**Kick-off: 80 mm robot joint servo module**

Builders of small robot arms now put each joint together from a separately bought drive, position sensor and amplifier. They want a robot joint servo module: all three in one closed, round can that screws between two links. Plan for 2,000 a year.

**Targets**
- Output: 34 N m rated, 44 N m peak for seconds, 180°/s, turning without end. Payload 11.5 kg, link included, at 0.3 m.
- Tilting moment on the output: 100 N m.
- Free play at 0.3 m: under 0.2 mm.
- Diameter 80 mm, which the arm's covers are made for. Length up to 85 mm, mass up to 1.25 kg.
- Supply: 36 V DC, ±10%; 3.5 A (126 W) lasting, 6.5 A for seconds. The host absorbs returned energy in normal running. The arm's controller caps motor speed at 2,000 rpm.
- Output position known at switch-on, in steps of 0.001° or finer. The arm has a backup battery.
- Duty: rated power a third of the time in a 40 °C room. Dry indoor air, light dust, any attitude, no grease leaks.
- If the supply fails, the payload may sink, at 90°/s at most. Axes that must hold get a brake outside the module.

**What it mates with**
- Driven link: 44 mm bore; M3 screws on a 54 mm circle at 18° pitch. Four places, 90° apart, are free for our own use.
- Fixed link: twelve M3 screws on a 74 mm circle, 30° apart.
- Arm cables run outside the joint and end in a six-pole 3.81 mm plug and a 2 x 5-pole 2 mm plug, which go in from the side.

**Shop**

We have sheet metal work, CNC milling and turning, grinding, printing and electronics assembly in house or nearby, and regular suppliers for castings, mouldings, heat treatment, coatings, gears, motors and bearings.

---

**Getting 34 N m out of an 80 mm can**

1. **Load.** The payload held out level needs 11.5 × 9.81 × 0.3 = 33.8 N m, which is the rated torque. The peak leaves 10 N m to accelerate it. 180°/s is 30 rpm.

2. **Geared, not direct.** A motor that fits inside the can gives about 0.9 N m from a 16 mm stack. Without gearing, 34 N m would take 34/0.9 × 16 = 604 mm of stack.

3. **Strain wave gear.** A two-stage planetary gear with a usual 5 arc minutes of backlash moves 0.44 mm at 0.3 m, over twice the limit. A size 17 strain wave set carries 34 N m on average and 44 N m at peak, and its hole circles are the 54 and 74 mm that the links have.

4. **Ratio.** The flexspline (100 teeth) is held and the circular spline (102) drives the link, so the ratio is 102/2 = 51 and the motor turns at 1,530 rpm. The 80 to 1 set would need 81 × 30 = 2,430 rpm, over the cap.

**Folding the length**

5. **Hat-shaped flexspline.** Its brim is clamped between housing and output bearing, and its open inside takes a 27 mm housing boss with the front shaft bearing and the grease seal. The boss stands 15.3 mm past the housing's front face. With those parts behind the gear instead, up to 15.3 mm would be added to the 78.5 mm, and 93.8 mm is over the limit.

6. **Output bearing.** Two deep-groove ball rows in the same 17 mm would sit about 8.5 mm apart and carry 100/0.0085 = 11.8 kN each, where a 50 x 65 x 7 mm ball bearing stands about 7 kN. One crossed roller bearing is rated at 124 N m.

7. **Ring joint.** Twelve M3 x 25 screws pass the bearing and brim and hold 6.5 mm of thread in the housing. At 2 N m each they clamp with about 3.3 kN, and friction holds 12 × 3,300 × 0.15 × 0.037 = 220 N m against 44. Tilting adds 4 × 100/(12 × 0.074) = 450 N to the worst screw. The fixed link goes under longer screws of the same kind. A 60 mm pilot keeps the gear centred while they are out, and four M3 x 8 screws hold brim and bearing together.

**Motor, shaft and gear thrust**

8. **Frameless motor, 68 x 16 mm.** A motor with its own case and shaft would spend diameter on a second wall. At 80% gear efficiency, rated torque takes 34/(51 × 0.8) = 0.83 N m of the motor's 0.9, and peak takes 1.08 N m. At 0.19 N m/A those are 4.4 and 5.7 A; the motor plug carries 6.5 A. The winding turns 62 rpm/V, so 2,000 rpm without load needs 32.3 V of the 34.2 V that the bridges give on 36 V. The hot windings of a 13 mm stack would have an estimated 0.79 ohm and not the 0.65 specified. On a supply 10% low, peak torque would then draw about 0.2 A more than 6.4 A and pass the 6.5 A limit. The slots are too full for thicker wire, so the stack is 3 mm longer and takes 13/16 of the turns. With turns of about 49 mm instead of 43, that gives 0.79 × (13/16)² × 49/43 = 0.59 ohm.

9. **Shaft bearings.** The gear pushes along the shaft with about 2 × 44/0.043 × 0.07 × tan 30° = 83 N, either way. A wave washer of 14 to 22 N can't hold that. So the front 6900 bearing is held both ways, by a lip and by a circlip with a picked shim, and the rear 688 floats on the washer.

10. **Centring.** The wave generator's Oldham coupling lets its cam float 0.3 mm each way, so the cam centres itself in the teeth whatever the shaft's small error.

**Grease on one side, electronics on the other**

11. **Seals.** A 12 x 22 x 7 shaft seal runs on a hardened sleeve. O-rings seal both faces of the brim and of the circular spline, and the output bearing brings its own lip seal.

12. **Position.** One 15-bit magnetic sensor on the board faces a magnet on the motor shaft: 360/(32,768 × 51) = 0.0002° at the output. A counter on the backup battery keeps the turns. A sensor on the output would need its wires led past the gear.

13. **Board and heat.** One round board, 67 mm across, sits at the seam of cover and housing, where the side-entry headers face outward. Its power switches give their heat through the board to a 42 x 8 mm pad and a raised land in the cover. At rated power 126 W go in and 34 N m at 24 rpm, 85 W, come out; 41 W become heat.

14. **Leads.** Three phase leads and two thermistor leads pass an edge-open slot in the bearing carrier and a notch in the board, then loop to a plug on the board's rear. No cable crosses the moving joint.

15. **Loss of supply.** A lasting short of the windings at full speed could put up to an estimated 240 N m into a gear that bears 91 for a moment. So the controller, fed by the turning motor, first brakes at rated current, then shorts the windings.

**Materials**

16. Housing, cover, carrier and rotor hub are 6061-T6. The housing's 61 cm³ weigh 0.16 kg; in steel they would add 0.31 kg and break the mass limit. The flange is 7075-T6, because M3 heads bear on thin floors there. The shaft is 42CrMo4.

**Making, at 2,000 a year**
- Housing, cover, flange, carrier and hub: turned from bar or slugs in two chuckings, then milled or drilled. This volume doesn't ask for casting tools, and the bearing seats need cutting anyway. Housing and cover are anodised with their fits masked.
- Shaft: turned from quenched and tempered bar, keyways milled, seats ground between reliefs.
- Sleeve: turned, hardened, ground. End washer and brass magnet holder: turned.
- Pad: die cut. Board: four layers, reflowed, lacquered.
- Bought: motor, gear set, output bearing, ball bearings, seals, keys, circlips, connectors, screws.

**Assembly**
1. From the rear, fit front bearing, shim and circlip, then bond in the stator.
2. Build the rotor: shaft, key, hub, circlip, magnet ring, rear bearing, encoder magnet. Guide it in against the magnets' pull.
3. Lay the leads over the rim and fit the carrier; its open slot passes along them.
4. From the front, fit sleeve, shaft seal and key, then flexspline with output bearing, greased, and the twelve screws.
5. Put on the circular spline while the flexspline is still round, then the wave generator, washer and end screw, then the flange.
6. Fit board, motor plug and cover.

For service, six screws free the cover, and one plug and four screws free the board. The bonded stator stays with its housing.

**Check against the brief**
- **Torque, payload:** the gear's ratings, 34 and 44 N m, meet both. The motor is to be tested: 0.83 of its 0.9 N m rests on an estimated 80% gear efficiency, and under 34/(51 × 0.9) = 74% it would need a longer stack.
- **180°/s:** met on 36 V, for seconds, at 34 N m (4.3 A) and 44 N m (5.8 A). The lasting 3.5 A carries 34 N m only to 24 rpm: a shortfall at full speed. To the buyer: can the arm's supply give 4.3 A lasting, and 4.3 × 36/32.4 = 4.8 A when it is 10% low, or is 144°/s enough there, and under 144 × 0.9 = 130°/s at low supply? 4.8 A lasting would also need a larger fuse than the board's 5 A.
- **Low supply:** to be tested. At 10% under voltage, peak torque at 30 rpm draws 5.8 × 36/32.4 = 6.4 A with the specified 0.65 ohm, which leaves almost nothing to the 6.5 A limit. The estimated 0.59 ohm would save about 0.1 A; the hot windings and the gear's efficiency have to be measured.
- **Endless turning:** met, with no cable or stop across the joint.
- **Tilting:** met, 124 N m for the 100 asked.
- **Free play:** to be tested.
- **Size:** met, 80 mm across and 78.5 mm long over the locating ring.
- **Mass:** met as drawn, open with the brake resistor. Motor, gear and output bearing are 789 g, and all pieces add up to 1.18 kg. Grease and the board's small parts add an estimated 0.03 kg, which leaves 0.04 kg for a brake resistor, whose mass has to be worked out.
- **Motor speed:** met, 1,530 rpm.
- **Position:** steps met, 0.0002°. Accuracy, which includes the gear's own error, is to be tested. The magnet's field, an estimated 31 to 48 mT where the sensor wants 30 to 50, is to be tested.
- **Duty:** to be tested. 41/3 = 14 W over an estimated 0.4 W/K gives 74 °C in a 40 °C room. Bare metal burns a hand from about 65 °C, so the mounting sheet asks for aluminium links as heat sinks: links with 0.1 m² of surface add an estimated 0.7 W/K, which gives 40 + 14/1.1 = 53 °C. Rated power all day would give 40 + 41/1.1 = 77 °C even then, so above 60 °C, read by the thermistor on the board, the controller slows the arm. Smaller links could therefore miss the duty. To the buyer: do the arm's links give 0.1 m²?
- **Grease, dust:** the gear room is sealed, leaks to be tested. The connector opening is not sealed, so dust can reach the board. The board is therefore lacquered after soldering, with its contacts masked; the ball bearings are shielded.
- **Sinking:** missed. The speed is an estimated 60°/s at most, to be tested, but the gear isn't safe yet. If a comparator shorts the windings first at full speed, the firmware must take over within 0.7 ms to spare the gear. A broken gear drops the payload, so a brake resistor with its own comparator must take up the energy before that short; its size and its place have to be worked out.
- **Links and plugs:** met, with a 44 mm locating ring, sixteen free M3 places on 54 mm at 18° pitch, twelve on 74 mm, and side-entry headers of six poles at 3.81 mm and 2 x 5 at 2 mm. Driven-link screws may reach 18 mm below the flange face.

The model that follows doesn't have the brake resistor yet, and that holds up its release.

design.py (build123d, millimetres) builds the pieces and their assembly, and ends with product, the parts list, where each made piece names the folder of its shop programs. Its other words: bodies: what moves as one, the first standing still; joins: how the copies of a body hold; joints: a tree, each at 0 in the pose drawn; flexible: thin and springy; couples: gears, screws, belts and cables; cables: drawn only; order: each copy with the way it comes from, and how far; show: about six seconds of the product at work; part_of: the larger machine; yearly: how many are made in a year; spec: the ratings, loads, sizes and flows of such a product; drives: what moves each axis; tools: tool points with their payload; unit: two parts of one bought reducer or screw; tolerances: datums, sizes and fits that matter, by piece. Part 1 of 2:

FILE: design.py
"""Robot joint servo module, 80 mm: frameless motor, size 17 hat-type strain wave reducer, encoder and driver board in one can."""

import math

from build123d import *


# Pieces of the fixed side are drawn with the connectors toward +y.
CONNECTOR_TURN = -15
BODY_D = 80
EDGE = 0.3  # broken edges and small lead-ins
LEAD_IN = 0.5
PILOT_PLAY = 0.01  # off the diameter of each spigot that centres a bearing or gear: the middle of h6
SKIRT_PLAY, COVER_PLAY = 0.03, 0.1  # off the diameters that centre the flange and the cover
GLUE_PLAY = 0.05  # off the diameter of each bonded seat
TAP_RUN = 2  # pitches of thread past a screw's tip

# Socket cap screws, ISO 4762: head diameter, key, pitch, clearance hole
SCREWS = {2: (3.8, 1.5, 0.4, 2.4), 2.5: (4.5, 2, 0.45, 2.9), 3: (5.5, 2.5, 0.5, 3.4), 4: (7, 3, 0.7, 4.5)}
RING_SCREW, BRIM_SCREW, FLANGE_SCREW, COVER_SCREW = (3, 25), (3, 8), (3, 12), (2.5, 10)  # thread and length
INNER_SCREW, END_SCREW = (2, 6), (4, 8)  # for carrier and board, and for the wave generator
BUTTON_D, BUTTON_H, BUTTON_KEY = 7.6, 2.2, 2.5  # the end screw's head, ISO 7380

# Bolt circles of the size 17 hat unit. The driven link takes the sixteen open places; the fixed link goes under longer ring screws.
RING_PCD, RING_SCREWS = 74, 12
OUTPUT_PCD, OUTPUT_PLACES, FLANGE_SCREWS = 54, 20, 4
BRIM_SCREWS, BRIM_SCREW_START = 4, 45

# O-rings of 1 mm cord at the four clamped faces of the gear room, inside their bolt circles
CORD, GROOVE_W, GROOVE_DEPTH = 1, 1.5, 0.75
BRIM_ORING, SPLINE_ORING, FLANGE_ORING = 63, 47, 46  # bores

# Rear cover
COVER_H, COVER_CHAMFER = 7.5, 0.8
COVER_FLOOR, COVER_ROOM_D, COVER_RECESS = 1.5, 66, 1.7
BULK_CAPS = [(-22, -3), (-12, -3), (-26.3, 5.6), (23, -3), (-12.6, 5.6), (-18.4, 14.8)]  # the board's tall capacitors
CAP_POCKET_D, CAP_POCKET_FLOOR = 8, 0.9  # the room for them
COVER_PCD, COVER_SCREW_PITCH = 74, 56
COVER_SCREW_ANGLES = [270 + (k - 2.5) * COVER_SCREW_PITCH for k in range(6)]  # the wide gap lies across the connectors
COVER_SLOT_W, COVER_SLOT_DEPTH = 5.2, 2.6
CUTOUT_W, CUTOUT_Y, CUTOUT_R = 38.5, 24.5, 2.5
LIGHT_AT, LIGHT_D = (28, -8), 4
LIGHT_SUNK, LIGHT_COLLAR_D, LIGHT_L = 0.3, 5, 5.5
PAD_W, PAD_D, PAD_R, PAD_T, PAD_Y = 42, 8, 2, 2, -11.3  # thermal pad, drawn free and squeezed by a quarter, and the land under it

# Housing; heights from its seam with the cover
HOUSING_L = 37
RIB_GROOVES, RIB_PITCH, RIB_FIRST, RIB_GROOVE_W = 9, 3, 5.5, 2
RIB_GROOVE_DEPTH = RIB_GROOVE_W / 2  # half round, which leaves a wall over the screw holes
RIB_EDGE, RIB_EDGE_D = 0.15, 3  # a shallow cove of this diameter breaks both edges of each groove
NOTCH_W, NOTCH_DEPTH = 6.2, 4  # for the heads of the brim screws
FLAT_Y, FLAT_DEPTH = 35.2, 3.5  # room for the plugs
REAR_PILOT_D, PILOT_H, FRONT_PILOT_D, FRONT_PILOT_H = 70, 1, 60, 1.6
STATOR_SEAT, STATOR_RIM, FRONT_WALL = 29, 1, 2.5
CARRIER_SEAT_D, CARRIER_SEAT_L = 68.3, 10  # wider than the stator, which passes it without touching
GLUE_GROOVES, GLUE_GROOVE_W, GLUE_GROOVE_DEPTH = (15.5, 24), 2, 0.2  # hold the stator's epoxy
STATOR_KEY_ANGLE, STATOR_KEYWAY_D, STATOR_KEYWAY_DEPTH, STATOR_KEY_PLAY = 75, 6, 1, 0.2  # a round rib on the laminations clocks the stator
FRONT_SEAT, LIP_D, LIP_T, BOSS_D = 43.5, 19, 1.5, 27  # seat of the front bearing and the lip behind the seal
POCKET_DEPTH, EAR_POCKET_W, TAB_POCKET_Y, TAB_POCKET_R = 4.4, 5, FLAT_Y - 0.9, 3  # for the carrier's ears and the board's tab

# Frameless motor, wound to order
STATOR_D, STACK_L, END_WINDING, GAP_D, AIR_GAP, ROTOR_BORE = 68, 16, 4, 50, 0.5, 41
SLOTS, POLES, YOKE_T, TOOTH_W, SHOE_T, SLOT_MOUTH = 18, 20, 2.4, 4, 1.2, 1.6
COIL_W, COIL_T, ROTOR_L, MAGNET_T = 8.6, 4.8, 17, 1.8
LINKS_D, LINKS_W, LINKS_T = 64, 3, 1.2  # the ring of links between the coils
BEAD_D, BEAD_L = 1.4, 3  # the thermistor, varnished in between that ring and two coils

# Ball bearings: bore, outside, width, and the diameters that part the two rings
FRONT_BEARING, REAR_BEARING = (10, 22, 6, 13.8, 14.4), (8, 16, 5, 10.6, 11.1)
CIRCLIP_T, CIRCLIP_GROOVE_D, CIRCLIP_GROOVE_W = 1, 23, 1.1  # DIN 472 22 x 1
SHIM_ID, SHIM_OD, SHIM_T = 16, FRONT_BEARING[1] - 0.2, CIRCLIP_GROOVE_W - CIRCLIP_T  # DIN 988 16 x 22, under that circlip, so that the gear's thrust can't shift the front bearing
HUB_CLIP_GROOVE_D = 9.6  # DIN 471 10 x 1, as thick as the other and in a groove as wide
WAVE_OD, WAVE_ID, WAVE_T, WAVE_H = 15.6, 12.8, 0.2, 0.9  # 1.9 high when free; within the tolerances it is fitted at 0.85 to 1.25 and presses with 14 to 22 N
SEAL_D, SEAL_OD, SEAL_W, SEAL_ROOM = 12, 22, 7, 7.3  # DIN 3760 A
SEAL_LEAD_ANGLE, SEAL_LEAD_L, SLEEVE_LEAD_L = 20, 1.3, 0.8  # lead-ins for its case and its lip
KEY_W, KEY_L, KEY_IN_SHAFT, KEY_IN_HUB = 3, 8, 1.8, 1.4  # DIN 6885 A

# Bearing carrier; heights from the rear ends of its posts
EAR_ANGLES, EAR_R, POST_R, LUG_W = (35, 145, 210, 330), 36.2, 30.1, 4.6  # uneven, so that it fits one way only
EAR_T, POST_STEP_D, PLATE_REAR, PLATE_T = 2, 66, 4.6, 2
CARRIER_FLOOR, CARRIER_BOSS_D, CARRIER_H, CARRIER_HOLE_D = 6, 20, 11.6, 12
CARRIER_VENTS, CARRIER_VENT_D, CARRIER_VENT_PCD = 6, 13, 37
LEAD_ANGLE = 310  # the motor's leads come through well to one side of their socket, which gives them a service loop
LEAD_SLOT_W, LEAD_SLOT_AT, LEAD_SLOT_R = 10, 26.5, 2.5  # open to the rim, so that the leads are laid in from the side
GROMMET_WALL, GROMMET_LIP_T = 1, 0.8

# Motor shaft, rotor hub and encoder magnet
SHAFT_D, SHAFT_FREE_D, COLLAR_D, COLLAR_L = 10, 9.96, 13, 3
SHAFT_TAIL, SHAFT_SHORT = 0.3, 0.5  # past the rear bearing; short of the cam's face, so that the end screw clamps
BEARING_GRIP, HUB_GRIP, SLIDE_PLAY = 0.005, 0.03, 0.01  # on the diameter: the middles of k5, s6 and g6
RELIEF_W, RELIEF_DEPTH, SLEEVE_EDGE = 0.8, 0.2, 0.2
HUB_L, HUB_SHOULDER_D, HUB_SHOULDER_L, HUB_CUP_D, HUB_CUP_DEPTH, HUB_WEB, HUB_BOSS_D = 23, 44, 1, 37, 13.5, 3, 18
HUB_HOLES, HUB_HOLE_D, HUB_HOLE_PCD = 6, 7, 28
WASHER_D, WASHER_T = 13.5, 2.5
MAGNET_D, MAGNET_H = 6, 1.5  # 2.5 from the angle sensor's die, with the steel shaft behind it, it gives 41 mT, and 31 to 48 within tolerances and heat; the sensor wants 30 to 50
HOLDER_D, HOLDER_L, STEM_D, STEM_L = 7.8, 2.8, 4, 4

# Strain wave set
BRIM_T = 2.5
FLEX_TEETH, FLEX_BORE, FLEX_WALL, FLEX_L, FLEX_TOOTH_L = 100, 41.7, 0.35, 25.5, 7
TOOTH_H, TOOTH_GAP = 0.5, 0.05  # the flexspline is drawn round and unstressed, with its teeth just out of mesh
DIAPHRAGM_AT, BRIM_PILOT_H = 2.1, 0.4
SPLINE_D = 60
SPLINE_W, SPLINE_PILOT_H = 6.5, 2
CAM_D, WAVE_RISE, CAM_W, CAM_HUB_D, CAM_L = 29.6, 0.4, 6, 16, 10  # the cam's half axes are CAM_D / 2 + and - WAVE_RISE
RACE_T, BALL_D, BALLS = 0.9, 4, 23
OLDHAM_D, OLDHAM_T, OLDHAM_LUG_W, OLDHAM_PLAY = 24, 1.5, 5, 0.02  # the set's Oldham coupling: hub, slider and cam
CAM_FLOAT = 0.3  # the cam is free by so much each way, and centres itself in the mesh; the shaft is off by 0.13 at the worst
CAM_RING_D, CAM_RING_T, CAM_RING_GROOVE_D, CAM_RECESS, CAM_END_PLAY = 20, 1, 15.2, 1.5, 0.05  # the snap ring that keeps the cam on its hub
SPANNER_HOLE_D, SPANNER_PCD = 2.5, 25
RATIO = (FLEX_TEETH + 2) / 2  # flexspline held, circular spline driven

# Crossed roller bearing; heights from the brim
OUTER_RING_H, LIP_SEAL_OD, LIP_SEAL_PROUD = 16, 68, 0.4
INNER_RING_AT, INNER_RING_TOP, INNER_RING_BORE = 0.6, 17, 47
LIP_SEAL_W, LIP_PRESS = 4, 0.5  # the lip is drawn free, into its land
ROLLER_PCD, ROLLER_D, ROLLERS, ROLLER_AT, RING_GAP = 59.5, 4, 44, 5.5, 1.5
RING_THREAD_L = 6.5

# Output flange; heights from the rim of its skirt
FLANGE_D, FLANGE_H = 63.5, 8
LOCATING_D, LOCATING_H, DISH_D, DISH_DEPTH, CROWN_D, CROWN_H = 44, 3, 41, 2, 20, 1.5
COUNTERBORE_D, COUNTERBORE_DEPTH = 6.2, 3.3
SKIRT_H, FLANGE_ROOM_D, FLANGE_ROOM_H, SCREW_ROOM_D, SCREW_ROOM_H = 3, 43, 6.5, 18, 9

# Driver board and its connectors
SUPPLY_V, RATED_A, PEAK_A = 36, 3.5, 5.8  # the supply's current at rated power, and at peak torque and full speed
BOARD_D, BOARD_T, BOARD_PROUD, BOARD_HOLE_D = 67, 1.6, 0.2, 2.2
TAB_W, TAB_Y, TAB_R = 37.5, TAB_POCKET_Y - 0.5, 2.5
LEAD_NOTCH_W, LEAD_NOTCH_R = 10, 28.6
MOUTH_Y, HEADER_H = FLAT_Y, 7  # the mouths are level with the housing's flat, so that a plug of any height goes home
POWER_POLES, POWER_PITCH, POWER_W, POWER_D, POWER_X = 6, 3.81, 24.2, 9.2, -5.3
POWER_PIN_Y, POWER_PIN_HOLE = MOUTH_Y - 8, 1.2
SIGNAL_COLUMNS, SIGNAL_PITCH, SIGNAL_W, SIGNAL_D = 5, 2, 12, 8
SIGNAL_X, SIGNAL_PIN_Y, SIGNAL_PIN_HOLE = POWER_X + (POWER_W + SIGNAL_W) / 2 + 0.1, MOUTH_Y - 8, 0.75
PIN_L = 3.2  # below a header's seat
SOCKET_X, SOCKET_Y, SOCKET_POLES, SOCKET_PITCH = 2, -21, 6, 2  # motor socket: three phases, a free pole, and the thermistor
SOCKET_W, SOCKET_D, SOCKET_H = SOCKET_POLES * SOCKET_PITCH + 4, 6.6, 2
PLUG_W, PLUG_H, PLUG_IN, PLUG_OUT = SOCKET_W - 2, 1.5, 4.5, 2
LEAD_D, LEAD_PITCH, LEAD_BEND, LEAD_R = 1.2, 1.4, 4, 31.6  # phases: 0.5 mm2 in thin PTFE, and the circle that they follow
SENSE_D, SENSE_R = 0.8, 30.4  # the thermistor's leads
LATCH_AT, LATCH_L, LATCH_H = 2.6, 1.4, 0.4

# Heights above the cover's rear face
Z_BRIM = COVER_H + HOUSING_L
Z_RING = Z_BRIM + BRIM_T
Z_SPLINE = Z_RING + INNER_RING_TOP
Z_FLANGE = Z_SPLINE + SPLINE_W - SKIRT_H
Z_FACE = Z_FLANGE + FLANGE_H
Z_BOARD = COVER_H - BOARD_PROUD
Z_CARRIER = Z_BOARD + BOARD_T
Z_LAND = COVER_H - COVER_RECESS
Z_STACK = COVER_H + STATOR_SEAT - STACK_L
Z_LINKS = Z_STACK - END_WINDING
Z_BEAD = Z_LINKS + LINKS_T - BEAD_D / 2
Z_ROTOR = Z_STACK + (STACK_L - ROTOR_L) / 2
Z_HUB = Z_ROTOR - HUB_SHOULDER_L
Z_WAVE_WASHER = Z_CARRIER + CARRIER_FLOOR
Z_REAR_BEARING = Z_WAVE_WASHER + WAVE_H
Z_SHAFT = Z_REAR_BEARING - SHAFT_TAIL
Z_SLEEVE = COVER_H + FRONT_SEAT
Z_FRONT_BEARING = Z_SLEEVE - FRONT_BEARING[2]
Z_CAM_FACE = Z_SPLINE + SPLINE_W
Z_CAM = Z_CAM_FACE - CAM_L

# Lengths that follow from the stack
BOSS_TOP = FRONT_SEAT + LIP_T + SEAL_ROOM
EAR_SEAT = COVER_H + POCKET_DEPTH - Z_CARRIER
SLEEVE_L = Z_CAM - Z_SLEEVE
SHAFT_L = Z_CAM_FACE - SHAFT_SHORT - Z_SHAFT
SHAFT_SHOULDER, HUB_SEAT_AT = SHAFT_TAIL + REAR_BEARING[2], Z_HUB + HUB_CUP_DEPTH - Z_SHAFT
COLLAR_END = Z_FRONT_BEARING - Z_SHAFT
COLLAR_AT, FRONT_SEAT_END = COLLAR_END - COLLAR_L, COLLAR_END + FRONT_BEARING[2]
KEYS_AT = (HUB_SEAT_AT + KEY_L / 2 + 0.2, Z_CAM - Z_SHAFT + KEY_L / 2 + 0.4)
STEM_HOLE_DEPTH = STEM_L + 1.5
RIB_EDGE_DEPTH = RIB_EDGE_D / 2 - math.sqrt((RIB_EDGE_D / 2) ** 2 - (RIB_GROOVE_W / 2 + RIB_EDGE) ** 2)
STATOR_KEY_R = STATOR_D / 2 + STATOR_KEYWAY_DEPTH - STATOR_KEYWAY_D / 2
BEAD_R = LINKS_D / 2 - LINKS_W - BEAD_D / 2
SEAL_TAPER = 2 * math.tan(math.radians(SEAL_LEAD_ANGLE))  # on the diameter
SEAL_MOUTH_D, SLEEVE_NOSE_D = SEAL_OD + SEAL_TAPER * SEAL_LEAD_L, SEAL_D - SEAL_TAPER * SLEEVE_LEAD_L


def polar(radius, angle):
    return radius * math.cos(math.radians(angle)), radius * math.sin(math.radians(angle))


def circle_of(pcd, count, start=0):
    return [polar(pcd / 2, start + 360 * k / count) for k in range(count)]


def thread_depths(screw, grip):
    """Depth of the thread and of the drilled hole for a screw that first passes through grip."""
    d, length = screw
    thread = length - grip + TAP_RUN * SCREWS[d][2]
    return thread, thread + 1.6 * SCREWS[d][2]


RING_HOLES = circle_of(RING_PCD, RING_SCREWS)
BRIM_ANGLES = [BRIM_SCREW_START + 360 * k / BRIM_SCREWS for k in range(BRIM_SCREWS)]
BRIM_HOLES = [polar(RING_PCD / 2, a) for a in BRIM_ANGLES]
OUTPUT_HOLES = circle_of(OUTPUT_PCD, OUTPUT_PLACES)
FLANGE_SCREW_HOLES = circle_of(OUTPUT_PCD, FLANGE_SCREWS)
COVER_HOLES = [polar(COVER_PCD / 2, a) for a in COVER_SCREW_ANGLES]
EAR_HOLES = [polar(EAR_R, a) for a in EAR_ANGLES]
POST_HOLES = [polar(POST_R, a) for a in EAR_ANGLES]
POWER_PINS = [(POWER_X + (k - (POWER_POLES - 1) / 2) * POWER_PITCH, POWER_PIN_Y) for k in range(POWER_POLES)]
SIGNAL_PINS = [(SIGNAL_X + (k - (SIGNAL_COLUMNS - 1) / 2) * SIGNAL_PITCH, SIGNAL_PIN_Y + row * SIGNAL_PITCH / 2) for k in range(SIGNAL_COLUMNS) for row in (-1, 1)]
RING_THREAD = thread_depths(RING_SCREW, OUTER_RING_H + BRIM_T)
COVER_THREAD = thread_depths(COVER_SCREW, COVER_H - COVER_SLOT_DEPTH)
EAR_THREAD = thread_depths(INNER_SCREW, EAR_T)
END_THREAD = thread_depths(END_SCREW, WASHER_T + SHAFT_SHORT)
UP, DOWN = (Align.CENTER, Align.CENTER, Align.MIN), (Align.CENTER, Align.CENTER, Align.MAX)


def chamfered(corners):
    """Points (radius, height) through corners (diameter, height) or (diameter, height, chamfer)."""
    points, outline = [Vector(c[0] / 2, c[1]) for c in corners], []
    for k, (corner, at) in enumerate(zip(corners, points)):
        neighbours = (points[k - 1], points[(k + 1) % len(points)])
        outline += [at + (other - at).normalized() * corner[2] for other in neighbours] if len(corner) > 2 else [at]
    return [(p.X, p.Y) for p in outline]


def half_section(*corners):
    """A sketch to revolve about z."""
    with BuildSketch(Plane.XZ) as section:
        with BuildLine():
            Polyline(*chamfered(corners), close=True)
        make_face()
    return section.sketch


def drilled(d, depth, thread=None):
    """Solid of a blind hole below z = 0 with its drill point; thread: its diameter and depth."""
    point = (0, -depth - d / 2 / math.tan(math.radians(59)))
    mouth = [(thread[0], 0), (thread[0], -thread[1]), (d, -thread[1])] if thread else [(d, 0)]
    return Solid.revolve(half_section((0, 0), *mouth, (d, -depth), point).face(), 360, Axis.Z)


def tapped(screw, depths):
    d = screw[0]
    return drilled(d - SCREWS[d][2], depths[1], (d, depths[0]))


def open_slots(radius, angles, width, way):
    """Radial slots with their round end at radius, that run outward (way 1) or inward (way -1)."""
    with BuildSketch() as slots:
        for angle in angles:
            with Locations(polar(radius + way * width, angle)):
                SlotCenterToCenter(2 * width, width, rotation=angle)
    return slots.sketch


def oring_groove(bore, face, way):
    """Half section of the groove in a face at that height; way: 1 if the metal lies above it."""
    inner, outer, floor = bore + CORD - GROOVE_W, bore + CORD + GROOVE_W, face + way * GROOVE_DEPTH
    return half_section((inner, face), (outer, face), (outer, floor), (inner, floor))


def cutout(grow=0):
    with BuildSketch() as opening:
        with Locations((0, CUTOUT_Y + BODY_D / 4)):
            RectangleRounded(CUTOUT_W + 2 * grow, BODY_D / 2 + 2 * grow, CUTOUT_R + grow)
    return opening.sketch


def lead_slot(grow=0):
    with BuildSketch() as opening:
        with Locations(polar(LEAD_SLOT_AT + LEAD_SLOT_W, LEAD_ANGLE)):
            RectangleRounded(2 * (LEAD_SLOT_W + grow), LEAD_SLOT_W + 2 * grow, LEAD_SLOT_R + grow, rotation=LEAD_ANGLE)
    return opening.sketch


def make_housing():
    front_pilot, rear_pilot, wall = FRONT_PILOT_D - PILOT_PLAY, REAR_PILOT_D - COVER_PLAY, HOUSING_L - FRONT_WALL
    winding_room, bearing_d = STATOR_D - 2 * STATOR_RIM, FRONT_BEARING[1]
    clip_at = FRONT_SEAT - FRONT_BEARING[2]
    with BuildPart() as housing:
        revolve(half_section(
            (CARRIER_SEAT_D, -PILOT_H, EDGE), (rear_pilot, -PILOT_H, EDGE), (rear_pilot, 0), (BODY_D, 0, EDGE), (BODY_D, HOUSING_L, EDGE),
            (front_pilot, HOUSING_L), (front_pilot, HOUSING_L + FRONT_PILOT_H, EDGE), (BOSS_D, HOUSING_L + FRONT_PILOT_H), (BOSS_D, BOSS_TOP, LEAD_IN),
            (SEAL_MOUTH_D, BOSS_TOP), (SEAL_OD, BOSS_TOP - SEAL_LEAD_L), (SEAL_OD, FRONT_SEAT + LIP_T), (LIP_D, FRONT_SEAT + LIP_T), (LIP_D, FRONT_SEAT), (bearing_d, FRONT_SEAT),
            (bearing_d, clip_at), (CIRCLIP_GROOVE_D, clip_at), (CIRCLIP_GROOVE_D, clip_at - CIRCLIP_GROOVE_W), (bearing_d, clip_at - CIRCLIP_GROOVE_W),
            (bearing_d, wall, EDGE), (winding_room, wall), (winding_room, STATOR_SEAT), (STATOR_D, STATOR_SEAT),
            (STATOR_D, CARRIER_SEAT_L + LEAD_IN), (CARRIER_SEAT_D, CARRIER_SEAT_L)), Axis.Z)
        with Locations(*[(0, 0, at) for at in GLUE_GROOVES]):
            Cylinder(STATOR_D / 2 + GLUE_GROOVE_DEPTH, GLUE_GROOVE_W, align=UP, mode=Mode.SUBTRACT)
        with Locations(polar(STATOR_KEY_R, STATOR_KEY_ANGLE)):
            Cylinder(STATOR_KEYWAY_D / 2, STATOR_SEAT, align=UP, mode=Mode.SUBTRACT)
        with BuildSketch(Plane.XZ):  # cooling grooves
            with Locations(*[(BODY_D / 2, RIB_FIRST + k * RIB_PITCH) for k in range(RIB_GROOVES)]):
                Circle(RIB_GROOVE_DEPTH)
                with Locations((RIB_EDGE_D / 2 - RIB_EDGE_DEPTH, 0)):
                    Circle(RIB_EDGE_D / 2)
        revolve(axis=Axis.Z, mode=Mode.SUBTRACT)
        revolve(oring_groove(BRIM_ORING, HOUSING_L, -1), Axis.Z, mode=Mode.SUBTRACT)
        extrude(Pos(Z=HOUSING_L) * open_slots(RING_PCD / 2, BRIM_ANGLES, NOTCH_W, 1), -NOTCH_DEPTH, mode=Mode.SUBTRACT)
        with Locations((0, FLAT_Y, 0)):
            Box(BODY_D, BODY_D, FLAT_DEPTH, align=(Align.CENTER, Align.MIN, Align.MIN), mode=Mode.SUBTRACT)
        with BuildSketch(Plane.XY.offset(POCKET_DEPTH)):
            add(open_slots(EAR_R, EAR_ANGLES, EAR_POCKET_W, -1))
            with Locations((0, TAB_POCKET_Y / 2)):
                RectangleRounded(CUTOUT_W, TAB_POCKET_Y, TAB_POCKET_R)
        extrude(amount=-POCKET_DEPTH - PILOT_H, mode=Mode.SUBTRACT)
        extrude(cutout(), -PILOT_H, mode=Mode.SUBTRACT)  # the pilot stops beside the headers
        with Locations(*[(*at, HOUSING_L) for at in RING_HOLES]):
            add(tapped(RING_SCREW, RING_THREAD), mode=Mode.SUBTRACT)
        with Locations(*[Location((*at, 0), (180, 0, 0)) for at in COVER_HOLES]):
            add(tapped(COVER_SCREW, COVER_THREAD), mode=Mode.SUBTRACT)
        with Locations(*[Location((*at, POCKET_DEPTH), (180, 0, 0)) for at in EAR_HOLES]):
            add(tapped(INNER_SCREW, EAR_THREAD), mode=Mode.SUBTRACT)
    return housing.part


def make_rear_cover():
    with BuildPart() as cover:
        revolve(half_section((0, 0), (BODY_D, 0, COVER_CHAMFER), (BODY_D, COVER_H, EDGE), (REAR_PILOT_D, COVER_H, EDGE), (REAR_PILOT_D, Z_LAND), (0, Z_LAND)), Axis.Z)
        with BuildSketch(Plane.XY.offset(COVER_FLOOR)):  # room for the board's parts, round the land for the thermal pad
            Circle(COVER_ROOM_D / 2)
            with Locations((0, PAD_Y)):
                RectangleRounded(PAD_W, PAD_D, PAD_R, mode=Mode.SUBTRACT)
        extrude(amount=COVER_H, mode=Mode.SUBTRACT)
        with Locations(*[(*at, CAP_POCKET_FLOOR) for at in BULK_CAPS]):
            Cylinder(CAP_POCKET_D / 2, COVER_FLOOR, align=UP, mode=Mode.SUBTRACT)
        extrude(cutout(), COVER_H, mode=Mode.SUBTRACT)
        extrude(cutout(EDGE), EDGE, taper=45, mode=Mode.SUBTRACT)
        extrude(open_slots(COVER_PCD / 2, COVER_SCREW_ANGLES, COVER_SLOT_W, 1), COVER_SLOT_DEPTH, mode=Mode.SUBTRACT)
        extrude(open_slots(COVER_PCD / 2, COVER_SCREW_ANGLES, COVER_SLOT_W + 2 * EDGE, 1), EDGE, taper=45, mode=Mode.SUBTRACT)
        with Locations(*COVER_HOLES):
            Hole(SCREWS[COVER_SCREW[0]][3] / 2)
        with Locations(LIGHT_AT):
            Hole(LIGHT_D / 2)
    return cover.part


def make_output_flange():
    top, floor, hole = FLANGE_H + LOCATING_H, FLANGE_H + LOCATING_H - DISH_DEPTH, SCREWS[FLANGE_SCREW[0]][3]
    with BuildPart() as flange:
        revolve(half_section(
            (SPLINE_D, 0, EDGE), (FLANGE_D, 0, EDGE), (FLANGE_D, FLANGE_H, EDGE), (LOCATING_D, FLANGE_H), (LOCATING_D, top, LEAD_IN), (DISH_D, top),
            (DISH_D - 2 * DISH_DEPTH, floor), (CROWN_D + 2 * CROWN_H, floor), (CROWN_D, floor + CROWN_H), (0, floor + CROWN_H),
            (0, SCREW_ROOM_H), (SCREW_ROOM_D, SCREW_ROOM_H), (SCREW_ROOM_D, FLANGE_ROOM_H), (FLANGE_ROOM_D, FLANGE_ROOM_H), (FLANGE_ROOM_D, SKIRT_H), (SPLINE_D, SKIRT_H)), Axis.Z)
        revolve(oring_groove(FLANGE_ORING, SKIRT_H, 1), Axis.Z, mode=Mode.SUBTRACT)
        with Locations(*[(*at, FLANGE_H) for at in OUTPUT_HOLES]):
            CounterSinkHole(hole / 2, hole / 2 + EDGE, counter_sink_angle=90)
        with Locations(*[(*at, FLANGE_H) for at in FLANGE_SCREW_HOLES]):
            CounterSinkHole(COUNTERBORE_D / 2, COUNTERBORE_D / 2 + EDGE, COUNTERBORE_DEPTH, 90)
    return flange.part


def make_bearing_carrier():
    spigot, front, lug_end = CARRIER_SEAT_D - PILOT_PLAY, PLATE_REAR + PLATE_T, 2 * EAR_R + LUG_W
    with BuildPart() as carrier:
        revolve(half_section((0, 0), (POST_STEP_D, 0), (POST_STEP_D, EAR_SEAT - EAR_T), (lug_end + 1, EAR_SEAT - EAR_T), (lug_end + 1, EAR_SEAT),
                             (spigot, EAR_SEAT), (spigot, PLATE_REAR), (0, PLATE_REAR)), Axis.Z)
        with BuildSketch():  # four lugs, each a post for the board and an ear for the housing
            for angle in EAR_ANGLES:
                with Locations(polar((EAR_R + POST_R) / 2, angle)):
                    SlotCenterToCenter(EAR_R - POST_R, LUG_W, rotation=angle)
        extrude(amount=PLATE_REAR, mode=Mode.INTERSECT)
        revolve(half_section((CARRIER_HOLE_D, PLATE_REAR), (spigot, PLATE_REAR), (spigot, front, EDGE), (CARRIER_BOSS_D, front), (CARRIER_BOSS_D, CARRIER_H, EDGE),
                             (REAR_BEARING[1], CARRIER_H, LEAD_IN), (REAR_BEARING[1], CARRIER_FLOOR), (CARRIER_HOLE_D, CARRIER_FLOOR)), Axis.Z)
        with Locations(*circle_of(CARRIER_VENT_PCD, CARRIER_VENTS)):
            Hole(CARRIER_VENT_D / 2)
        extrude(lead_slot(), CARRIER_H, mode=Mode.SUBTRACT)
        with Locations(*EAR_HOLES):
            Hole(SCREWS[INNER_SCREW[0]][3] / 2)
        with Locations(*POST_HOLES):
            Hole(INNER_SCREW[0] / 2)
    return carrier.part


# Ground seats of the shaft: diameter, from, to; and the grinding reliefs at their ends: diameter, from
NOSE_RELIEF_AT = FRONT_SEAT_END - RELIEF_W / 2  # across the bearing's face, so that the sleeve never meets the larger seat
SHAFT_SEATS = [(REAR_BEARING[0] + BEARING_GRIP, 0, SHAFT_SHOULDER - RELIEF_W), (SHAFT_D + HUB_GRIP, HUB_SEAT_AT, COLLAR_AT - RELIEF_W),
               (SHAFT_D + BEARING_GRIP, COLLAR_END + RELIEF_W, NOSE_RELIEF_AT), (SHAFT_D - SLIDE_PLAY, NOSE_RELIEF_AT + RELIEF_W, SHAFT_L)]
SHAFT_RELIEFS = [(REAR_BEARING[0] - 2 * RELIEF_DEPTH, SHAFT_SHOULDER - RELIEF_W), *[(SHAFT_D - 2 * RELIEF_DEPTH, at) for at in (COLLAR_AT - RELIEF_W, NOSE_RELIEF_AT, COLLAR_END)]]
HUB_CLIP_GROOVE = (HUB_CLIP_GROOVE_D, HUB_SEAT_AT - CIRCLIP_GROOVE_W)  # its ring keeps the hub on when heat eases the press fit


def make_motor_shaft():
    tail, hub_seat, front_seat, nose = (seat[0] for seat in SHAFT_SEATS)
    with BuildPart() as shaft:
        revolve(half_section(
            (0, 0), (tail, 0, EDGE), (tail, SHAFT_SHOULDER), (SHAFT_FREE_D, SHAFT_SHOULDER), (SHAFT_FREE_D, HUB_SEAT_AT), (hub_seat, HUB_SEAT_AT + LEAD_IN),
            (hub_seat, COLLAR_AT), (COLLAR_D, COLLAR_AT), (COLLAR_D, COLLAR_END), (front_seat, COLLAR_END), (front_seat, FRONT_SEAT_END),
            (nose, FRONT_SEAT_END), (nose, SHAFT_L, EDGE), (0, SHAFT_L)), Axis.Z)
        for d, at, width in [(*relief, RELIEF_W) for relief in SHAFT_RELIEFS] + [(*HUB_CLIP_GROOVE, CIRCLIP_GROOVE_W)]:
            revolve(half_section((d, at), (COLLAR_D, at), (COLLAR_D, at + width), (d, at + width)), Axis.Z, mode=Mode.SUBTRACT)
        with BuildSketch(Plane.YZ.offset(SHAFT_D / 2 - KEY_IN_SHAFT)):  # keyways, DIN 6885
            with Locations(*[(0, at) for at in KEYS_AT]):
                SlotOverall(KEY_L, KEY_W, rotation=90)
        extrude(amount=KEY_W, mode=Mode.SUBTRACT)
        with Locations((0, 0, SHAFT_L)):
            add(tapped(END_SCREW, END_THREAD), mode=Mode.SUBTRACT)
        with Locations(Rot(180, 0, 0)):
            add(drilled(STEM_D, STEM_HOLE_DEPTH), mode=Mode.SUBTRACT)
    return shaft.part


def hub_keyway(length):
    return Solid.make_box(SHAFT_D / 2 + KEY_IN_HUB, KEY_W, length, Plane((0, -KEY_W / 2, 0)))


def make_rotor_hub():
    seat, web_front = ROTOR_BORE - GLUE_PLAY, HUB_CUP_DEPTH + HUB_WEB
    with BuildPart() as hub:
        revolve(half_section((HUB_CUP_D, 0, EDGE), (HUB_SHOULDER_D, 0, EDGE), (HUB_SHOULDER_D, HUB_SHOULDER_L), (seat, HUB_SHOULDER_L), (seat, web_front, LEAD_IN),
                             (HUB_BOSS_D, web_front), (HUB_BOSS_D, HUB_L, LEAD_IN), (SHAFT_D, HUB_L, EDGE), (SHAFT_D, HUB_CUP_DEPTH), (HUB_CUP_D, HUB_CUP_DEPTH)), Axis.Z)
        with Locations(*circle_of(HUB_HOLE_PCD, HUB_HOLES, 180 / HUB_HOLES)):
            Hole(HUB_HOLE_D / 2)
        add(hub_keyway(HUB_L), mode=Mode.SUBTRACT)
    return hub.part


def make_seal_sleeve():
    with BuildPart() as sleeve:
        revolve(half_section((SHAFT_D, 0, SLEEVE_EDGE), (SLEEVE_NOSE_D, 0), (SEAL_D, SLEEVE_LEAD_L), (SEAL_D, SLEEVE_L - SLEEVE_LEAD_L), (SLEEVE_NOSE_D, SLEEVE_L),
                             (SHAFT_D, SLEEVE_L, SLEEVE_EDGE)), Axis.Z)
    return sleeve.part


def make_end_washer():
    hole = SCREWS[END_SCREW[0]][3]
    with BuildPart() as washer:
        revolve(half_section((hole, 0), (WASHER_D, 0, EDGE), (WASHER_D, WASHER_T, EDGE), (hole, WASHER_T, EDGE)), Axis.Z)
    return washer.part


def make_magnet_holder():
    pocket, stem = MAGNET_D + GLUE_PLAY, STEM_D - GLUE_PLAY
    with BuildPart() as holder:
        revolve(half_section((0, MAGNET_H), (pocket, MAGNET_H), (pocket, 0, EDGE), (HOLDER_D, 0), (HOLDER_D, HOLDER_L), (stem, HOLDER_L),
                             (stem, HOLDER_L + STEM_L, EDGE), (0, HOLDER_L + STEM_L)), Axis.Z)
    return holder.part


def board_outline():
    with BuildSketch() as outline:
        Circle(BOARD_D / 2)
        with Locations((0, TAB_Y / 2)):
            RectangleRounded(TAB_W, TAB_Y, TAB_R)
        with Locations(polar(LEAD_NOTCH_R + LEAD_NOTCH_W / 2, LEAD_ANGLE)):
            RectangleRounded(LEAD_NOTCH_W, LEAD_NOTCH_W, 1.5, rotation=LEAD_ANGLE, mode=Mode.SUBTRACT)
        fillet([v for v in outline.vertices() if abs(math.hypot(v.X, v.Y) - BOARD_D / 2) < 0.01 and abs(v.Y) > 1], 1)
    return outline.sketch


def make_driver_board():
    with BuildPart() as board:
        extrude(board_outline(), BOARD_T)
        for places, d in ((POST_HOLES, BOARD_HOLE_D), (POWER_PINS, POWER_PIN_HOLE), (SIGNAL_PINS, SIGNAL_PIN_HOLE)):
            with Locations(*places):
                Hole(d / 2)
    return board.part


def make_thermal_pad():
    with BuildPart() as pad:
        with BuildSketch():
            RectangleRounded(PAD_W, PAD_D, PAD_R)
        extrude(amount=PAD_T)
    return pad.part


# Bought pieces

def make_screw(d, length):
    head, key = SCREWS[d][:2]
    with BuildPart() as screw:
        revolve(half_section((0, -length), (d, -length, 0.12 * d), (d, 0), (head, 0), (head, d, 0.1 * d), (0, d)), Axis.Z)
        with BuildSketch(Plane.XY.offset(d)):
            RegularPolygon(key / 2, 6, major_radius=False)
        extrude(amount=-0.55 * d, mode=Mode.SUBTRACT)
    return screw.part


def make_button_screw(d, length):
    rim, top = 0.15 * BUTTON_H, 0.4 * BUTTON_D
    with BuildPart() as screw:
        with BuildSketch(Plane.XZ):
            with BuildLine():
                Polyline((top / 2, BUTTON_H), (0, BUTTON_H), (0, -length), (0.38 * d, -length), (d / 2, 0.12 * d - length), (d / 2, 0), (BUTTON_D / 2, 0), (BUTTON_D / 2, rim))
                RadiusArc((BUTTON_D / 2, rim), (top / 2, BUTTON_H), -0.6 * BUTTON_D)
            make_face()
        revolve(axis=Axis.Z)
        with BuildSketch(Plane.XY.offset(BUTTON_H)):
            RegularPolygon(BUTTON_KEY / 2, 6, major_radius=False)
        extrude(amount=-0.6 * BUTTON_H, mode=Mode.SUBTRACT)
    return screw.part


def make_lead_grommet():
    with BuildPart() as grommet:
        extrude(lead_slot(), PLATE_T)
        for z in (-GROMMET_LIP_T, PLATE_T):
            extrude(Pos(Z=z) * lead_slot(GROMMET_WALL), GROMMET_LIP_T)
        extrude(lead_slot(-GROMMET_WALL), 2 * PLATE_T, both=True, mode=Mode.SUBTRACT)
        Cylinder(CARRIER_SEAT_D / 2 - EDGE, 4 * PLATE_T, mode=Mode.INTERSECT)
    return grommet.part


def ball_track(size):
    """Radius of the ball circle, and of a ball."""
    return (size[3] + size[4]) / 4, 0.17 * (size[1] - size[0]) / 2


def make_bearing_inner(size):
    track, ball = ball_track(size)
    with BuildPart() as ring:
        revolve(half_section((size[0], 0, EDGE), (size[3], 0), (size[3], size[2]), (size[0], size[2], EDGE)), Axis.Z)
        with Locations((0, 0, size[2] / 2)):
            Torus(track, ball + 0.02, mode=Mode.SUBTRACT)
    return ring.part


def make_bearing_outer(size):
    track, ball = ball_track(size)
    with BuildPart() as ring:
        revolve(half_section((size[4], 0), (size[1], 0, EDGE), (size[1], size[2], EDGE), (size[4], size[2])), Axis.Z)
        with Locations((0, 0, size[2] / 2)):
            Torus(track, ball)  # the row of balls
    return ring.part


def make_oring(bore):
    with BuildPart() as ring:
        Torus((bore + CORD) / 2, CORD / 2)
    return ring.part


def make_circlip():
    outer, back, lug, hole, gap = CIRCLIP_GROOVE_D / 2, 2.5, 4.2, 2, 5.1
    reach, across = outer - lug + hole, gap / 2 + hole
    turn = math.asin(across / reach)
    with BuildPart() as clip:
        with BuildSketch():
            Circle(outer + back)
            with Locations((0, -0.2 * back)):
                Circle(outer - 0.8 * back, mode=Mode.SUBTRACT)  # the ring thins toward its lugs
            with Locations(Rot(Z=math.degrees(turn))):
                with Locations((-gap / 4, -outer)):
                    Rectangle(2 * hole + gap / 2, 2 * lug)
            mirror(about=Plane.YZ)
            Circle(outer, mode=Mode.INTERSECT)
            Rectangle(gap, 2 * outer, align=(Align.CENTER, Align.MAX), mode=Mode.SUBTRACT)
            with Locations(*[(side * across, -reach * math.cos(turn)) for side in (-1, 1)]):
                Circle(hole / 2, mode=Mode.SUBTRACT)
        extrude(amount=CIRCLIP_T)
    return clip.part


def make_bearing_shim():
    with BuildPart() as shim:
        with BuildSketch():
            Circle(SHIM_OD / 2)
            Circle(SHIM_ID / 2, mode=Mode.SUBTRACT)
        extrude(amount=SHIM_T)
    return shim.part


def make_hub_circlip():
    inner, back, lug, lug_w, hole, gap = HUB_CLIP_GROOVE_D / 2, 1.8, 3.3, 3, 1.5, 2.4
    across = (gap + lug_w) / 2
    with BuildPart() as clip:
        with BuildSketch():
            with Locations((0, 0.2 * back)):
                Circle(inner + 0.8 * back)  # the ring thins toward its lugs
            with Locations((0, -0.6 * inner)):
                Rectangle(gap + 2 * lug_w, inner + lug, align=(Align.CENTER, Align.MAX))
            Circle(inner + lug, mode=Mode.INTERSECT)
            Circle(inner, mode=Mode.SUBTRACT)
            Rectangle(gap, 2 * (inner + lug), align=(Align.CENTER, Align.MAX), mode=Mode.SUBTRACT)
            with Locations(*[(side * across, -math.sqrt((inner + lug - hole) ** 2 - across ** 2)) for side in (-1, 1)]):
                Circle(hole / 2, mode=Mode.SUBTRACT)
        extrude(amount=CIRCLIP_T)
    return clip.part


def make_wave_washer():
    rise = (WAVE_H - WAVE_T) / 2
    rims = [Edge.make_spline([(*polar(d / 2, a), rise + rise * math.cos(math.radians(3 * a))) for a in range(0, 360, 10)], periodic=True) for d in (WAVE_ID, WAVE_OD)]
    with BuildPart() as washer:
        extrude(Face.make_surface_from_curves(*rims), WAVE_T, dir=(0, 0, 1))
    return washer.part


def make_shaft_seal():
    room = SEAL_OD - SEAL_D
    case = [(0.93, 0), (1, 0.1), (1, 0.9), (0.93, 1), (0.76, 1), (0.72, 0.95), (0.72, 0.28)]
    lip = [(0.3, 0.28), (0.25, 0.42), (0.3, 0.56), (0.4, 0.62), (0.4, 0.72), (0.36, 0.88), (0.3, 0.95), (0.23, 0.95), (0, 0.72), (0.205, 0.28), (0.22, 0)]
    with BuildPart() as seal:
        revolve(half_section(*[(SEAL_D + a * room, b * SEAL_W) for a, b in case], *[(SEAL_D + 2 * a * SEAL_W, b * SEAL_W) for a, b in lip]), Axis.Z)
    return seal.part


def make_key():
    with BuildPart() as key:
        with BuildSketch(Plane.YZ):
            SlotOverall(KEY_L, KEY_W, rotation=90)
        extrude(amount=KEY_W)
    return key.part


def make_encoder_magnet():
    with BuildPart() as magnet:
        revolve(half_section((0, 0), (MAGNET_D, 0, 0.2), (MAGNET_D, MAGNET_H, 0.2), (0, MAGNET_H)), Axis.Z)
    return magnet.part


def make_light_pipe():
    shank, collar_at = LIGHT_D - GLUE_PLAY, COVER_FLOOR - LIGHT_SUNK
    with BuildPart() as pipe:
        revolve(half_section((0, 0), (shank, 0, EDGE), (shank, collar_at), (LIGHT_COLLAR_D, collar_at), (LIGHT_COLLAR_D, collar_at + 1), (3, collar_at + 1), (3, LIGHT_L), (0, LIGHT_L)), Axis.Z)
    return pipe.part


def make_stator_stack():
    yoke_r = STATOR_D / 2 - YOKE_T
    with BuildPart() as stack:
        with BuildSketch():
            Circle((STATOR_D - GLUE_PLAY) / 2)
            with Locations(polar(STATOR_KEY_R, STATOR_KEY_ANGLE)):
                Circle((STATOR_KEYWAY_D - STATOR_KEY_PLAY) / 2)
            Circle(yoke_r, mode=Mode.SUBTRACT)
            Circle(GAP_D / 2 + SHOE_T)
            with PolarLocations((yoke_r + GAP_D / 2) / 2, SLOTS):
                Rectangle(yoke_r - GAP_D / 2 + 1, TOOTH_W)
            with PolarLocations(GAP_D / 2, SLOTS, 180 / SLOTS):
                Rectangle(4 * SHOE_T, SLOT_MOUTH, mode=Mode.SUBTRACT)
            Circle(GAP_D / 2, mode=Mode.SUBTRACT)
        extrude(amount=STACK_L)
    return stack.part


def make_stator_windings():
    inner = GAP_D / 2 + SHOE_T + 0.2
    with BuildPart() as coil:
        with BuildSketch(Plane.YZ.offset(inner)):
            with Locations((0, STACK_L / 2)):
                RectangleRounded(COIL_W, STACK_L + 2 * END_WINDING - 1, END_WINDING - 1)
                Rectangle(TOOTH_W, STACK_L, mode=Mode.SUBTRACT)
        extrude(amount=COIL_T)
    with BuildPart() as windings:
        with PolarLocations(0, SLOTS):
            add(coil.part)
        bore, front = LINKS_D - 2 * LINKS_W, LINKS_T - END_WINDING
        revolve(half_section((bore, -END_WINDING), (LINKS_D, -END_WINDING), (LINKS_D, front), (bore, front)), Axis.Z)
    return windings.part


def make_motor_thermistor():
    with BuildPart() as bead:
        Cylinder(BEAD_D / 2, BEAD_L, rotation=(90, 0, 0))
        fillet(bead.edges().filter_by(GeomType.CIRCLE), BEAD_D / 3)
    return bead.part


def make_motor_rotor():
    outer = GAP_D / 2 - AIR_GAP
    with BuildPart() as rotor:
        revolve(half_section((ROTOR_BORE, 0, EDGE), (2 * outer, 0), (2 * outer, ROTOR_L), (ROTOR_BORE, ROTOR_L, EDGE)), Axis.Z)
        with PolarLocations(outer, POLES):
            Box(2 * MAGNET_T, 0.8, ROTOR_L, align=UP, mode=Mode.SUBTRACT)  # between the magnets
    return rotor.part


def toothed(count, root_d, tip_d):
    """Outline of a ring of fine teeth."""
    pitch = 360 / count
    flanks = ((-0.36, root_d), (-0.14, tip_d), (0.14, tip_d), (0.36, root_d))
    return Face(Wire.make_polygon([polar(d / 2, (k + part) * pitch) for k in range(count) for part, d in flanks]))


FLEX_ROOT_D = FLEX_BORE + 2 * FLEX_WALL + 0.1
FLEX_TIP_D = FLEX_ROOT_D + 2 * TOOTH_H
INNER_RACE_D, OUTER_RACE_D = ROLLER_PCD - RING_GAP, ROLLER_PCD + RING_GAP


def make_flexspline():
    tube, top, pilot = FLEX_BORE + 2 * FLEX_WALL, DIAPHRAGM_AT + FLEX_WALL, OUTER_RACE_D - PILOT_PLAY
    with BuildPart() as hat:
        with Locations((0, 0, FLEX_L - FLEX_TOOTH_L)):
            add(Solid.extrude(toothed(FLEX_TEETH, FLEX_ROOT_D, FLEX_TIP_D), (0, 0, FLEX_TOOTH_L)))
        Hole(FLEX_BORE / 2)
        revolve(half_section((FRONT_PILOT_D, 0, EDGE), (BODY_D, 0, 0.2), (BODY_D, BRIM_T, 0.2), (pilot, BRIM_T), (pilot, BRIM_T + BRIM_PILOT_H),
                             (pilot - 2, BRIM_T + BRIM_PILOT_H), (pilot - 2, top), (tube, top, 1), (tube, FLEX_L - FLEX_TOOTH_L), (FLEX_BORE, FLEX_L - FLEX_TOOTH_L),
                             (FLEX_BORE, DIAPHRAGM_AT, 1.2), (FRONT_PILOT_D, DIAPHRAGM_AT)), Axis.Z)
        with Locations(*RING_HOLES, *BRIM_HOLES):
            Hole(SCREWS[RING_SCREW[0]][3] / 2)
    return hat.part


def make_circular_spline():
    tip, outside, pilot = FLEX_TIP_D + 2 * TOOTH_GAP, SPLINE_D - SKIRT_PLAY, INNER_RING_BORE - PILOT_PLAY
    clear = tip + 2 * TOOTH_H + 0.2
    with BuildPart() as spline:
        revolve(half_section((0, 0), (clear, 0), (clear, -SPLINE_PILOT_H), (pilot, -SPLINE_PILOT_H, EDGE), (pilot, 0), (outside, 0, EDGE), (outside, SPLINE_W, EDGE), (0, SPLINE_W)), Axis.Z)
        extrude(toothed(FLEX_TEETH + 2, tip, tip + 2 * TOOTH_H), SPLINE_W, mode=Mode.SUBTRACT)
        with Locations(*OUTPUT_HOLES):
            Hole(SCREWS[FLANGE_SCREW[0]][3] / 2)
    return spline.part


def wave(d):
    """Half axes of the ellipse that the cam makes of a circle."""
    return d / 2 + WAVE_RISE, d / 2 - WAVE_RISE


CAM_AT = 2 * OLDHAM_T  # the flexible bearing ends 0.5 inside the flexspline's rim
CAM_RING_AT = CAM_AT + CAM_W - CAM_RECESS + CAM_END_PLAY


def make_wave_hub():
    ring_top = CAM_RING_AT + CAM_RING_T
    with BuildPart() as hub:
        with BuildSketch():
            Circle(OLDHAM_D / 2)
            Rectangle(OLDHAM_LUG_W, OLDHAM_D, mode=Mode.SUBTRACT)  # slots for the slider, along y
        extrude(amount=OLDHAM_T)
        revolve(half_section((0, 0), (CAM_HUB_D, 0), (CAM_HUB_D, CAM_RING_AT), (CAM_RING_GROOVE_D, CAM_RING_AT), (CAM_RING_GROOVE_D, ring_top),
                             (CAM_HUB_D, ring_top), (CAM_HUB_D, CAM_L, EDGE), (0, CAM_L)), Axis.Z)
        revolve(half_section((0, 0), (SHAFT_D + 2 * EDGE, 0), (SHAFT_D, EDGE), (SHAFT_D, CAM_L), (0, CAM_L)), Axis.Z, mode=Mode.SUBTRACT)
        add(hub_keyway(CAM_L), mode=Mode.SUBTRACT)
    return hub.part


def make_oldham_slider():
    lug_w, lug_h = OLDHAM_LUG_W - OLDHAM_PLAY, OLDHAM_T - 0.2
    with BuildPart() as slider:
        Cylinder(OLDHAM_D / 2, OLDHAM_T, align=UP)
        Box(lug_w, OLDHAM_D, lug_h, align=DOWN)
        with Locations((0, 0, OLDHAM_T)):
            Box(OLDHAM_D, lug_w, lug_h, align=UP)
        Cylinder(OLDHAM_D / 2, 4 * OLDHAM_T, mode=Mode.INTERSECT)
        Hole(CAM_HUB_D / 2 + 2 * CAM_FLOAT)
    return slider.part

def make_wave_cam():
    with BuildPart() as cam:
        with BuildSketch():
            Ellipse(*wave(CAM_D))
        extrude(amount=CAM_W)
        Box(OLDHAM_D + 4 * CAM_FLOAT, OLDHAM_LUG_W, OLDHAM_T, align=UP, mode=Mode.SUBTRACT)  # slots for the slider, along x
        with Locations((0, 0, CAM_W)):
            CounterBoreHole(CAM_HUB_D / 2 + CAM_FLOAT, CAM_RING_D / 2 + 2 * CAM_FLOAT, CAM_RECESS)
        with Locations(*circle_of(SPANNER_PCD, 4, 45)):
            Hole(SPANNER_HOLE_D / 2)
    return cam.part


def make_cam_ring():
    with BuildPart() as ring:
        with BuildSketch():
            Circle(CAM_RING_D / 2)
            Circle(CAM_RING_GROOVE_D / 2, mode=Mode.SUBTRACT)
            Rectangle(2 * CAM_RING_T, CAM_RING_D, align=(Align.CENTER, Align.MAX), mode=Mode.SUBTRACT)
        extrude(amount=CAM_RING_T)
    return ring.part


def make_flexible_bearing():
    outside = FLEX_BORE - 2 * WAVE_RISE - 2 * TOOTH_GAP
    a, b = wave((outside + CAM_D) / 2)
    with BuildPart() as bearing:
        with BuildSketch():
            for d, mode in ((outside, Mode.ADD), (outside - 2 * RACE_T, Mode.SUBTRACT), (CAM_D + 2 * RACE_T, Mode.ADD), (CAM_D, Mode.SUBTRACT)):
                Ellipse(*wave(d), mode=mode)
        extrude(amount=CAM_W)
        with Locations(*[(a * x, b * y, CAM_W / 2) for x, y in circle_of(2, BALLS, 4)]):
            Sphere(BALL_D / 2 + 0.05)
    return bearing.part


VEE = ROLLER_D / math.sqrt(2)  # half the diagonal of the roller track
VEE_MOUTH = VEE - RING_GAP / 2
LAND_AT = ROLLER_AT + VEE + 1.5  # the inner ring widens to the seal's land


def make_outer_ring():
    seal_at, throat = OUTER_RING_H + LIP_SEAL_PROUD - LIP_SEAL_W, SPLINE_D + RING_GAP
    with BuildPart() as ring:
        revolve(half_section((OUTER_RACE_D, 0), (BODY_D, 0, 0.2), (BODY_D, OUTER_RING_H, EDGE), (LIP_SEAL_OD, OUTER_RING_H), (LIP_SEAL_OD, seal_at), (throat, seal_at),
                             (OUTER_RACE_D, ROLLER_AT + VEE_MOUTH), (ROLLER_PCD + 2 * VEE, ROLLER_AT), (OUTER_RACE_D, ROLLER_AT - VEE_MOUTH)), Axis.Z)
        revolve(oring_groove(BRIM_ORING, 0, 1), Axis.Z, mode=Mode.SUBTRACT)
        with Locations(*RING_HOLES):
            Hole(SCREWS[RING_SCREW[0]][3] / 2)
        with Locations(*BRIM_HOLES):
            Cylinder(BRIM_SCREW[0] / 2, RING_THREAD_L, align=UP, mode=Mode.SUBTRACT)
    return ring.part


def make_inner_ring():
    rebate_d, rebate_at = INNER_RING_BORE + 2 * GROOVE_W, INNER_RING_TOP - GROOVE_DEPTH  # for the O-ring round the circular spline's pilot
    with BuildPart() as ring:
        revolve(half_section((INNER_RING_BORE, INNER_RING_AT, LEAD_IN), (INNER_RACE_D, INNER_RING_AT), (INNER_RACE_D, ROLLER_AT - VEE_MOUTH), (ROLLER_PCD - 2 * VEE, ROLLER_AT),
                             (INNER_RACE_D, ROLLER_AT + VEE_MOUTH), (INNER_RACE_D, LAND_AT - 1), (SPLINE_D, LAND_AT), (SPLINE_D, INNER_RING_TOP, EDGE),
                             (rebate_d, INNER_RING_TOP), (rebate_d, rebate_at), (INNER_RING_BORE, rebate_at, EDGE)), Axis.Z)
        with Locations(*[(*at, INNER_RING_TOP) for at in OUTPUT_HOLES]):
            Cylinder(FLANGE_SCREW[0] / 2, RING_THREAD_L, align=DOWN, mode=Mode.SUBTRACT)
    return ring.part


def make_rollers():
    with BuildPart() as rollers:
        with Locations(*[Rot(Z=360 * k / ROLLERS) * Pos(ROLLER_PCD / 2, 0) * Rot(Y=45 if k % 2 else -45) for k in range(ROLLERS)]):
            Cylinder(ROLLER_D / 2 - 0.02, ROLLER_D - 0.2)
        revolve(half_section((ROLLER_PCD - 0.6, -0.5), (ROLLER_PCD + 0.6, -0.5), (ROLLER_PCD + 0.6, 0.5), (ROLLER_PCD - 0.6, 0.5)), Axis.Z)  # spacers
    return rollers.part


def make_lip_seal():
    with BuildPart() as seal:
        revolve(half_section((LIP_SEAL_OD - 2, 0), (LIP_SEAL_OD, 0), (LIP_SEAL_OD, LIP_SEAL_W, EDGE), (SPLINE_D + 3.4, LIP_SEAL_W), (SPLINE_D + 2.8, LIP_SEAL_W - 0.4),
                             (SPLINE_D + 0.6, LIP_SEAL_W - 0.4), (SPLINE_D + 1.2, 2.2), (SPLINE_D - 2 * LIP_PRESS, 1), (SPLINE_D + 1.6, 0.5), (SPLINE_D + 3, 2.6), (LIP_SEAL_OD - 2, 2.6)), Axis.Z)
    return seal.part


def make_power_header():
    """Its origin lies on the board, over the middle of its mouth."""
    cell_depth, pins = 6.8, [(x - POWER_X, y - MOUTH_Y) for x, y in POWER_PINS]
    with BuildPart() as header:
        Box(POWER_W, POWER_D, HEADER_H, align=(Align.CENTER, Align.MAX, Align.MAX))
        with Locations(*[(x, 0, -HEADER_H / 2) for x, _ in pins]):
            Box(POWER_PITCH - 0.5, 2 * cell_depth, HEADER_H - 1.6, mode=Mode.SUBTRACT)
        with Locations(*[(x, -cell_depth, -HEADER_H / 2) for x, _ in pins]):
            Box(0.8, cell_depth - 1.5, 0.8, align=(Align.CENTER, Align.MIN, Align.CENTER))
        with Locations((0, -3.3, -HEADER_H)):
            Box(POWER_W, 0.3, 0.5, mode=Mode.SUBTRACT)  # the line along its back
        with Locations(*[(x, -POWER_D, -HEADER_H) for x, _ in pins]):
            Box(1.4, 0.6, HEADER_H, mode=Mode.SUBTRACT)
        with Locations(*pins):
            Box(0.8, 0.8, PIN_L, align=UP)
    return header.part


def make_signal_header():
    """Its origin lies on the board, over the middle of its mouth."""
    mouth_depth, pins = 5.5, [(x - SIGNAL_X, y - MOUTH_Y) for x, y in SIGNAL_PINS]
    with BuildPart() as header:
        Box(SIGNAL_W, SIGNAL_D, HEADER_H, align=(Align.CENTER, Align.MAX, Align.MAX))
        with Locations((0, 0, -HEADER_H / 2)):
            Box(SIGNAL_W - 1.4, 2 * mouth_depth, HEADER_H - 1.6, mode=Mode.SUBTRACT)
        with Locations((0, 0, -HEADER_H), (0, 0, 0)):
            Box(6.8, 4.8, 2, mode=Mode.SUBTRACT)  # for the plug's latch and key
        with Locations((0, -3.7, -HEADER_H)):
            Box(5.6, 1.5, 0.6, mode=Mode.SUBTRACT)
        with Locations((0, -mouth_depth, -HEADER_H / 2)):
            with Locations(*[(x, 0, y - SIGNAL_PIN_Y + MOUTH_Y) for x, y in pins]):
                Box(0.5, mouth_depth - 2, 0.5, align=(Align.CENTER, Align.MIN, Align.CENTER))
        with Locations(*[(x, -SIGNAL_D, 0) for x, _ in pins[::2]]):
            Box(0.9, 2.6, HEADER_H - 1, align=DOWN)  # the tails, down its back
        with Locations(*pins):
            Box(0.5, 0.5, PIN_L, align=UP)
    return header.part


def make_motor_socket():
    with BuildPart() as socket:
        Box(SOCKET_W, SOCKET_D, SOCKET_H, align=DOWN)
        with Locations((0, -SOCKET_D / 2, -SOCKET_H / 2)):
            Box(PLUG_W + 0.1, 2 * PLUG_IN, PLUG_H + 0.1, mode=Mode.SUBTRACT)
            with Locations((0, LATCH_AT + LATCH_L / 2)):
                Box(SOCKET_W, LATCH_L + 0.1, PLUG_H - 0.4, mode=Mode.SUBTRACT)  # windows for the latches
            with Locations((SOCKET_PITCH, PLUG_IN)):
                Box(0.4, 3, SOCKET_H - 0.1)  # key
    return socket.part
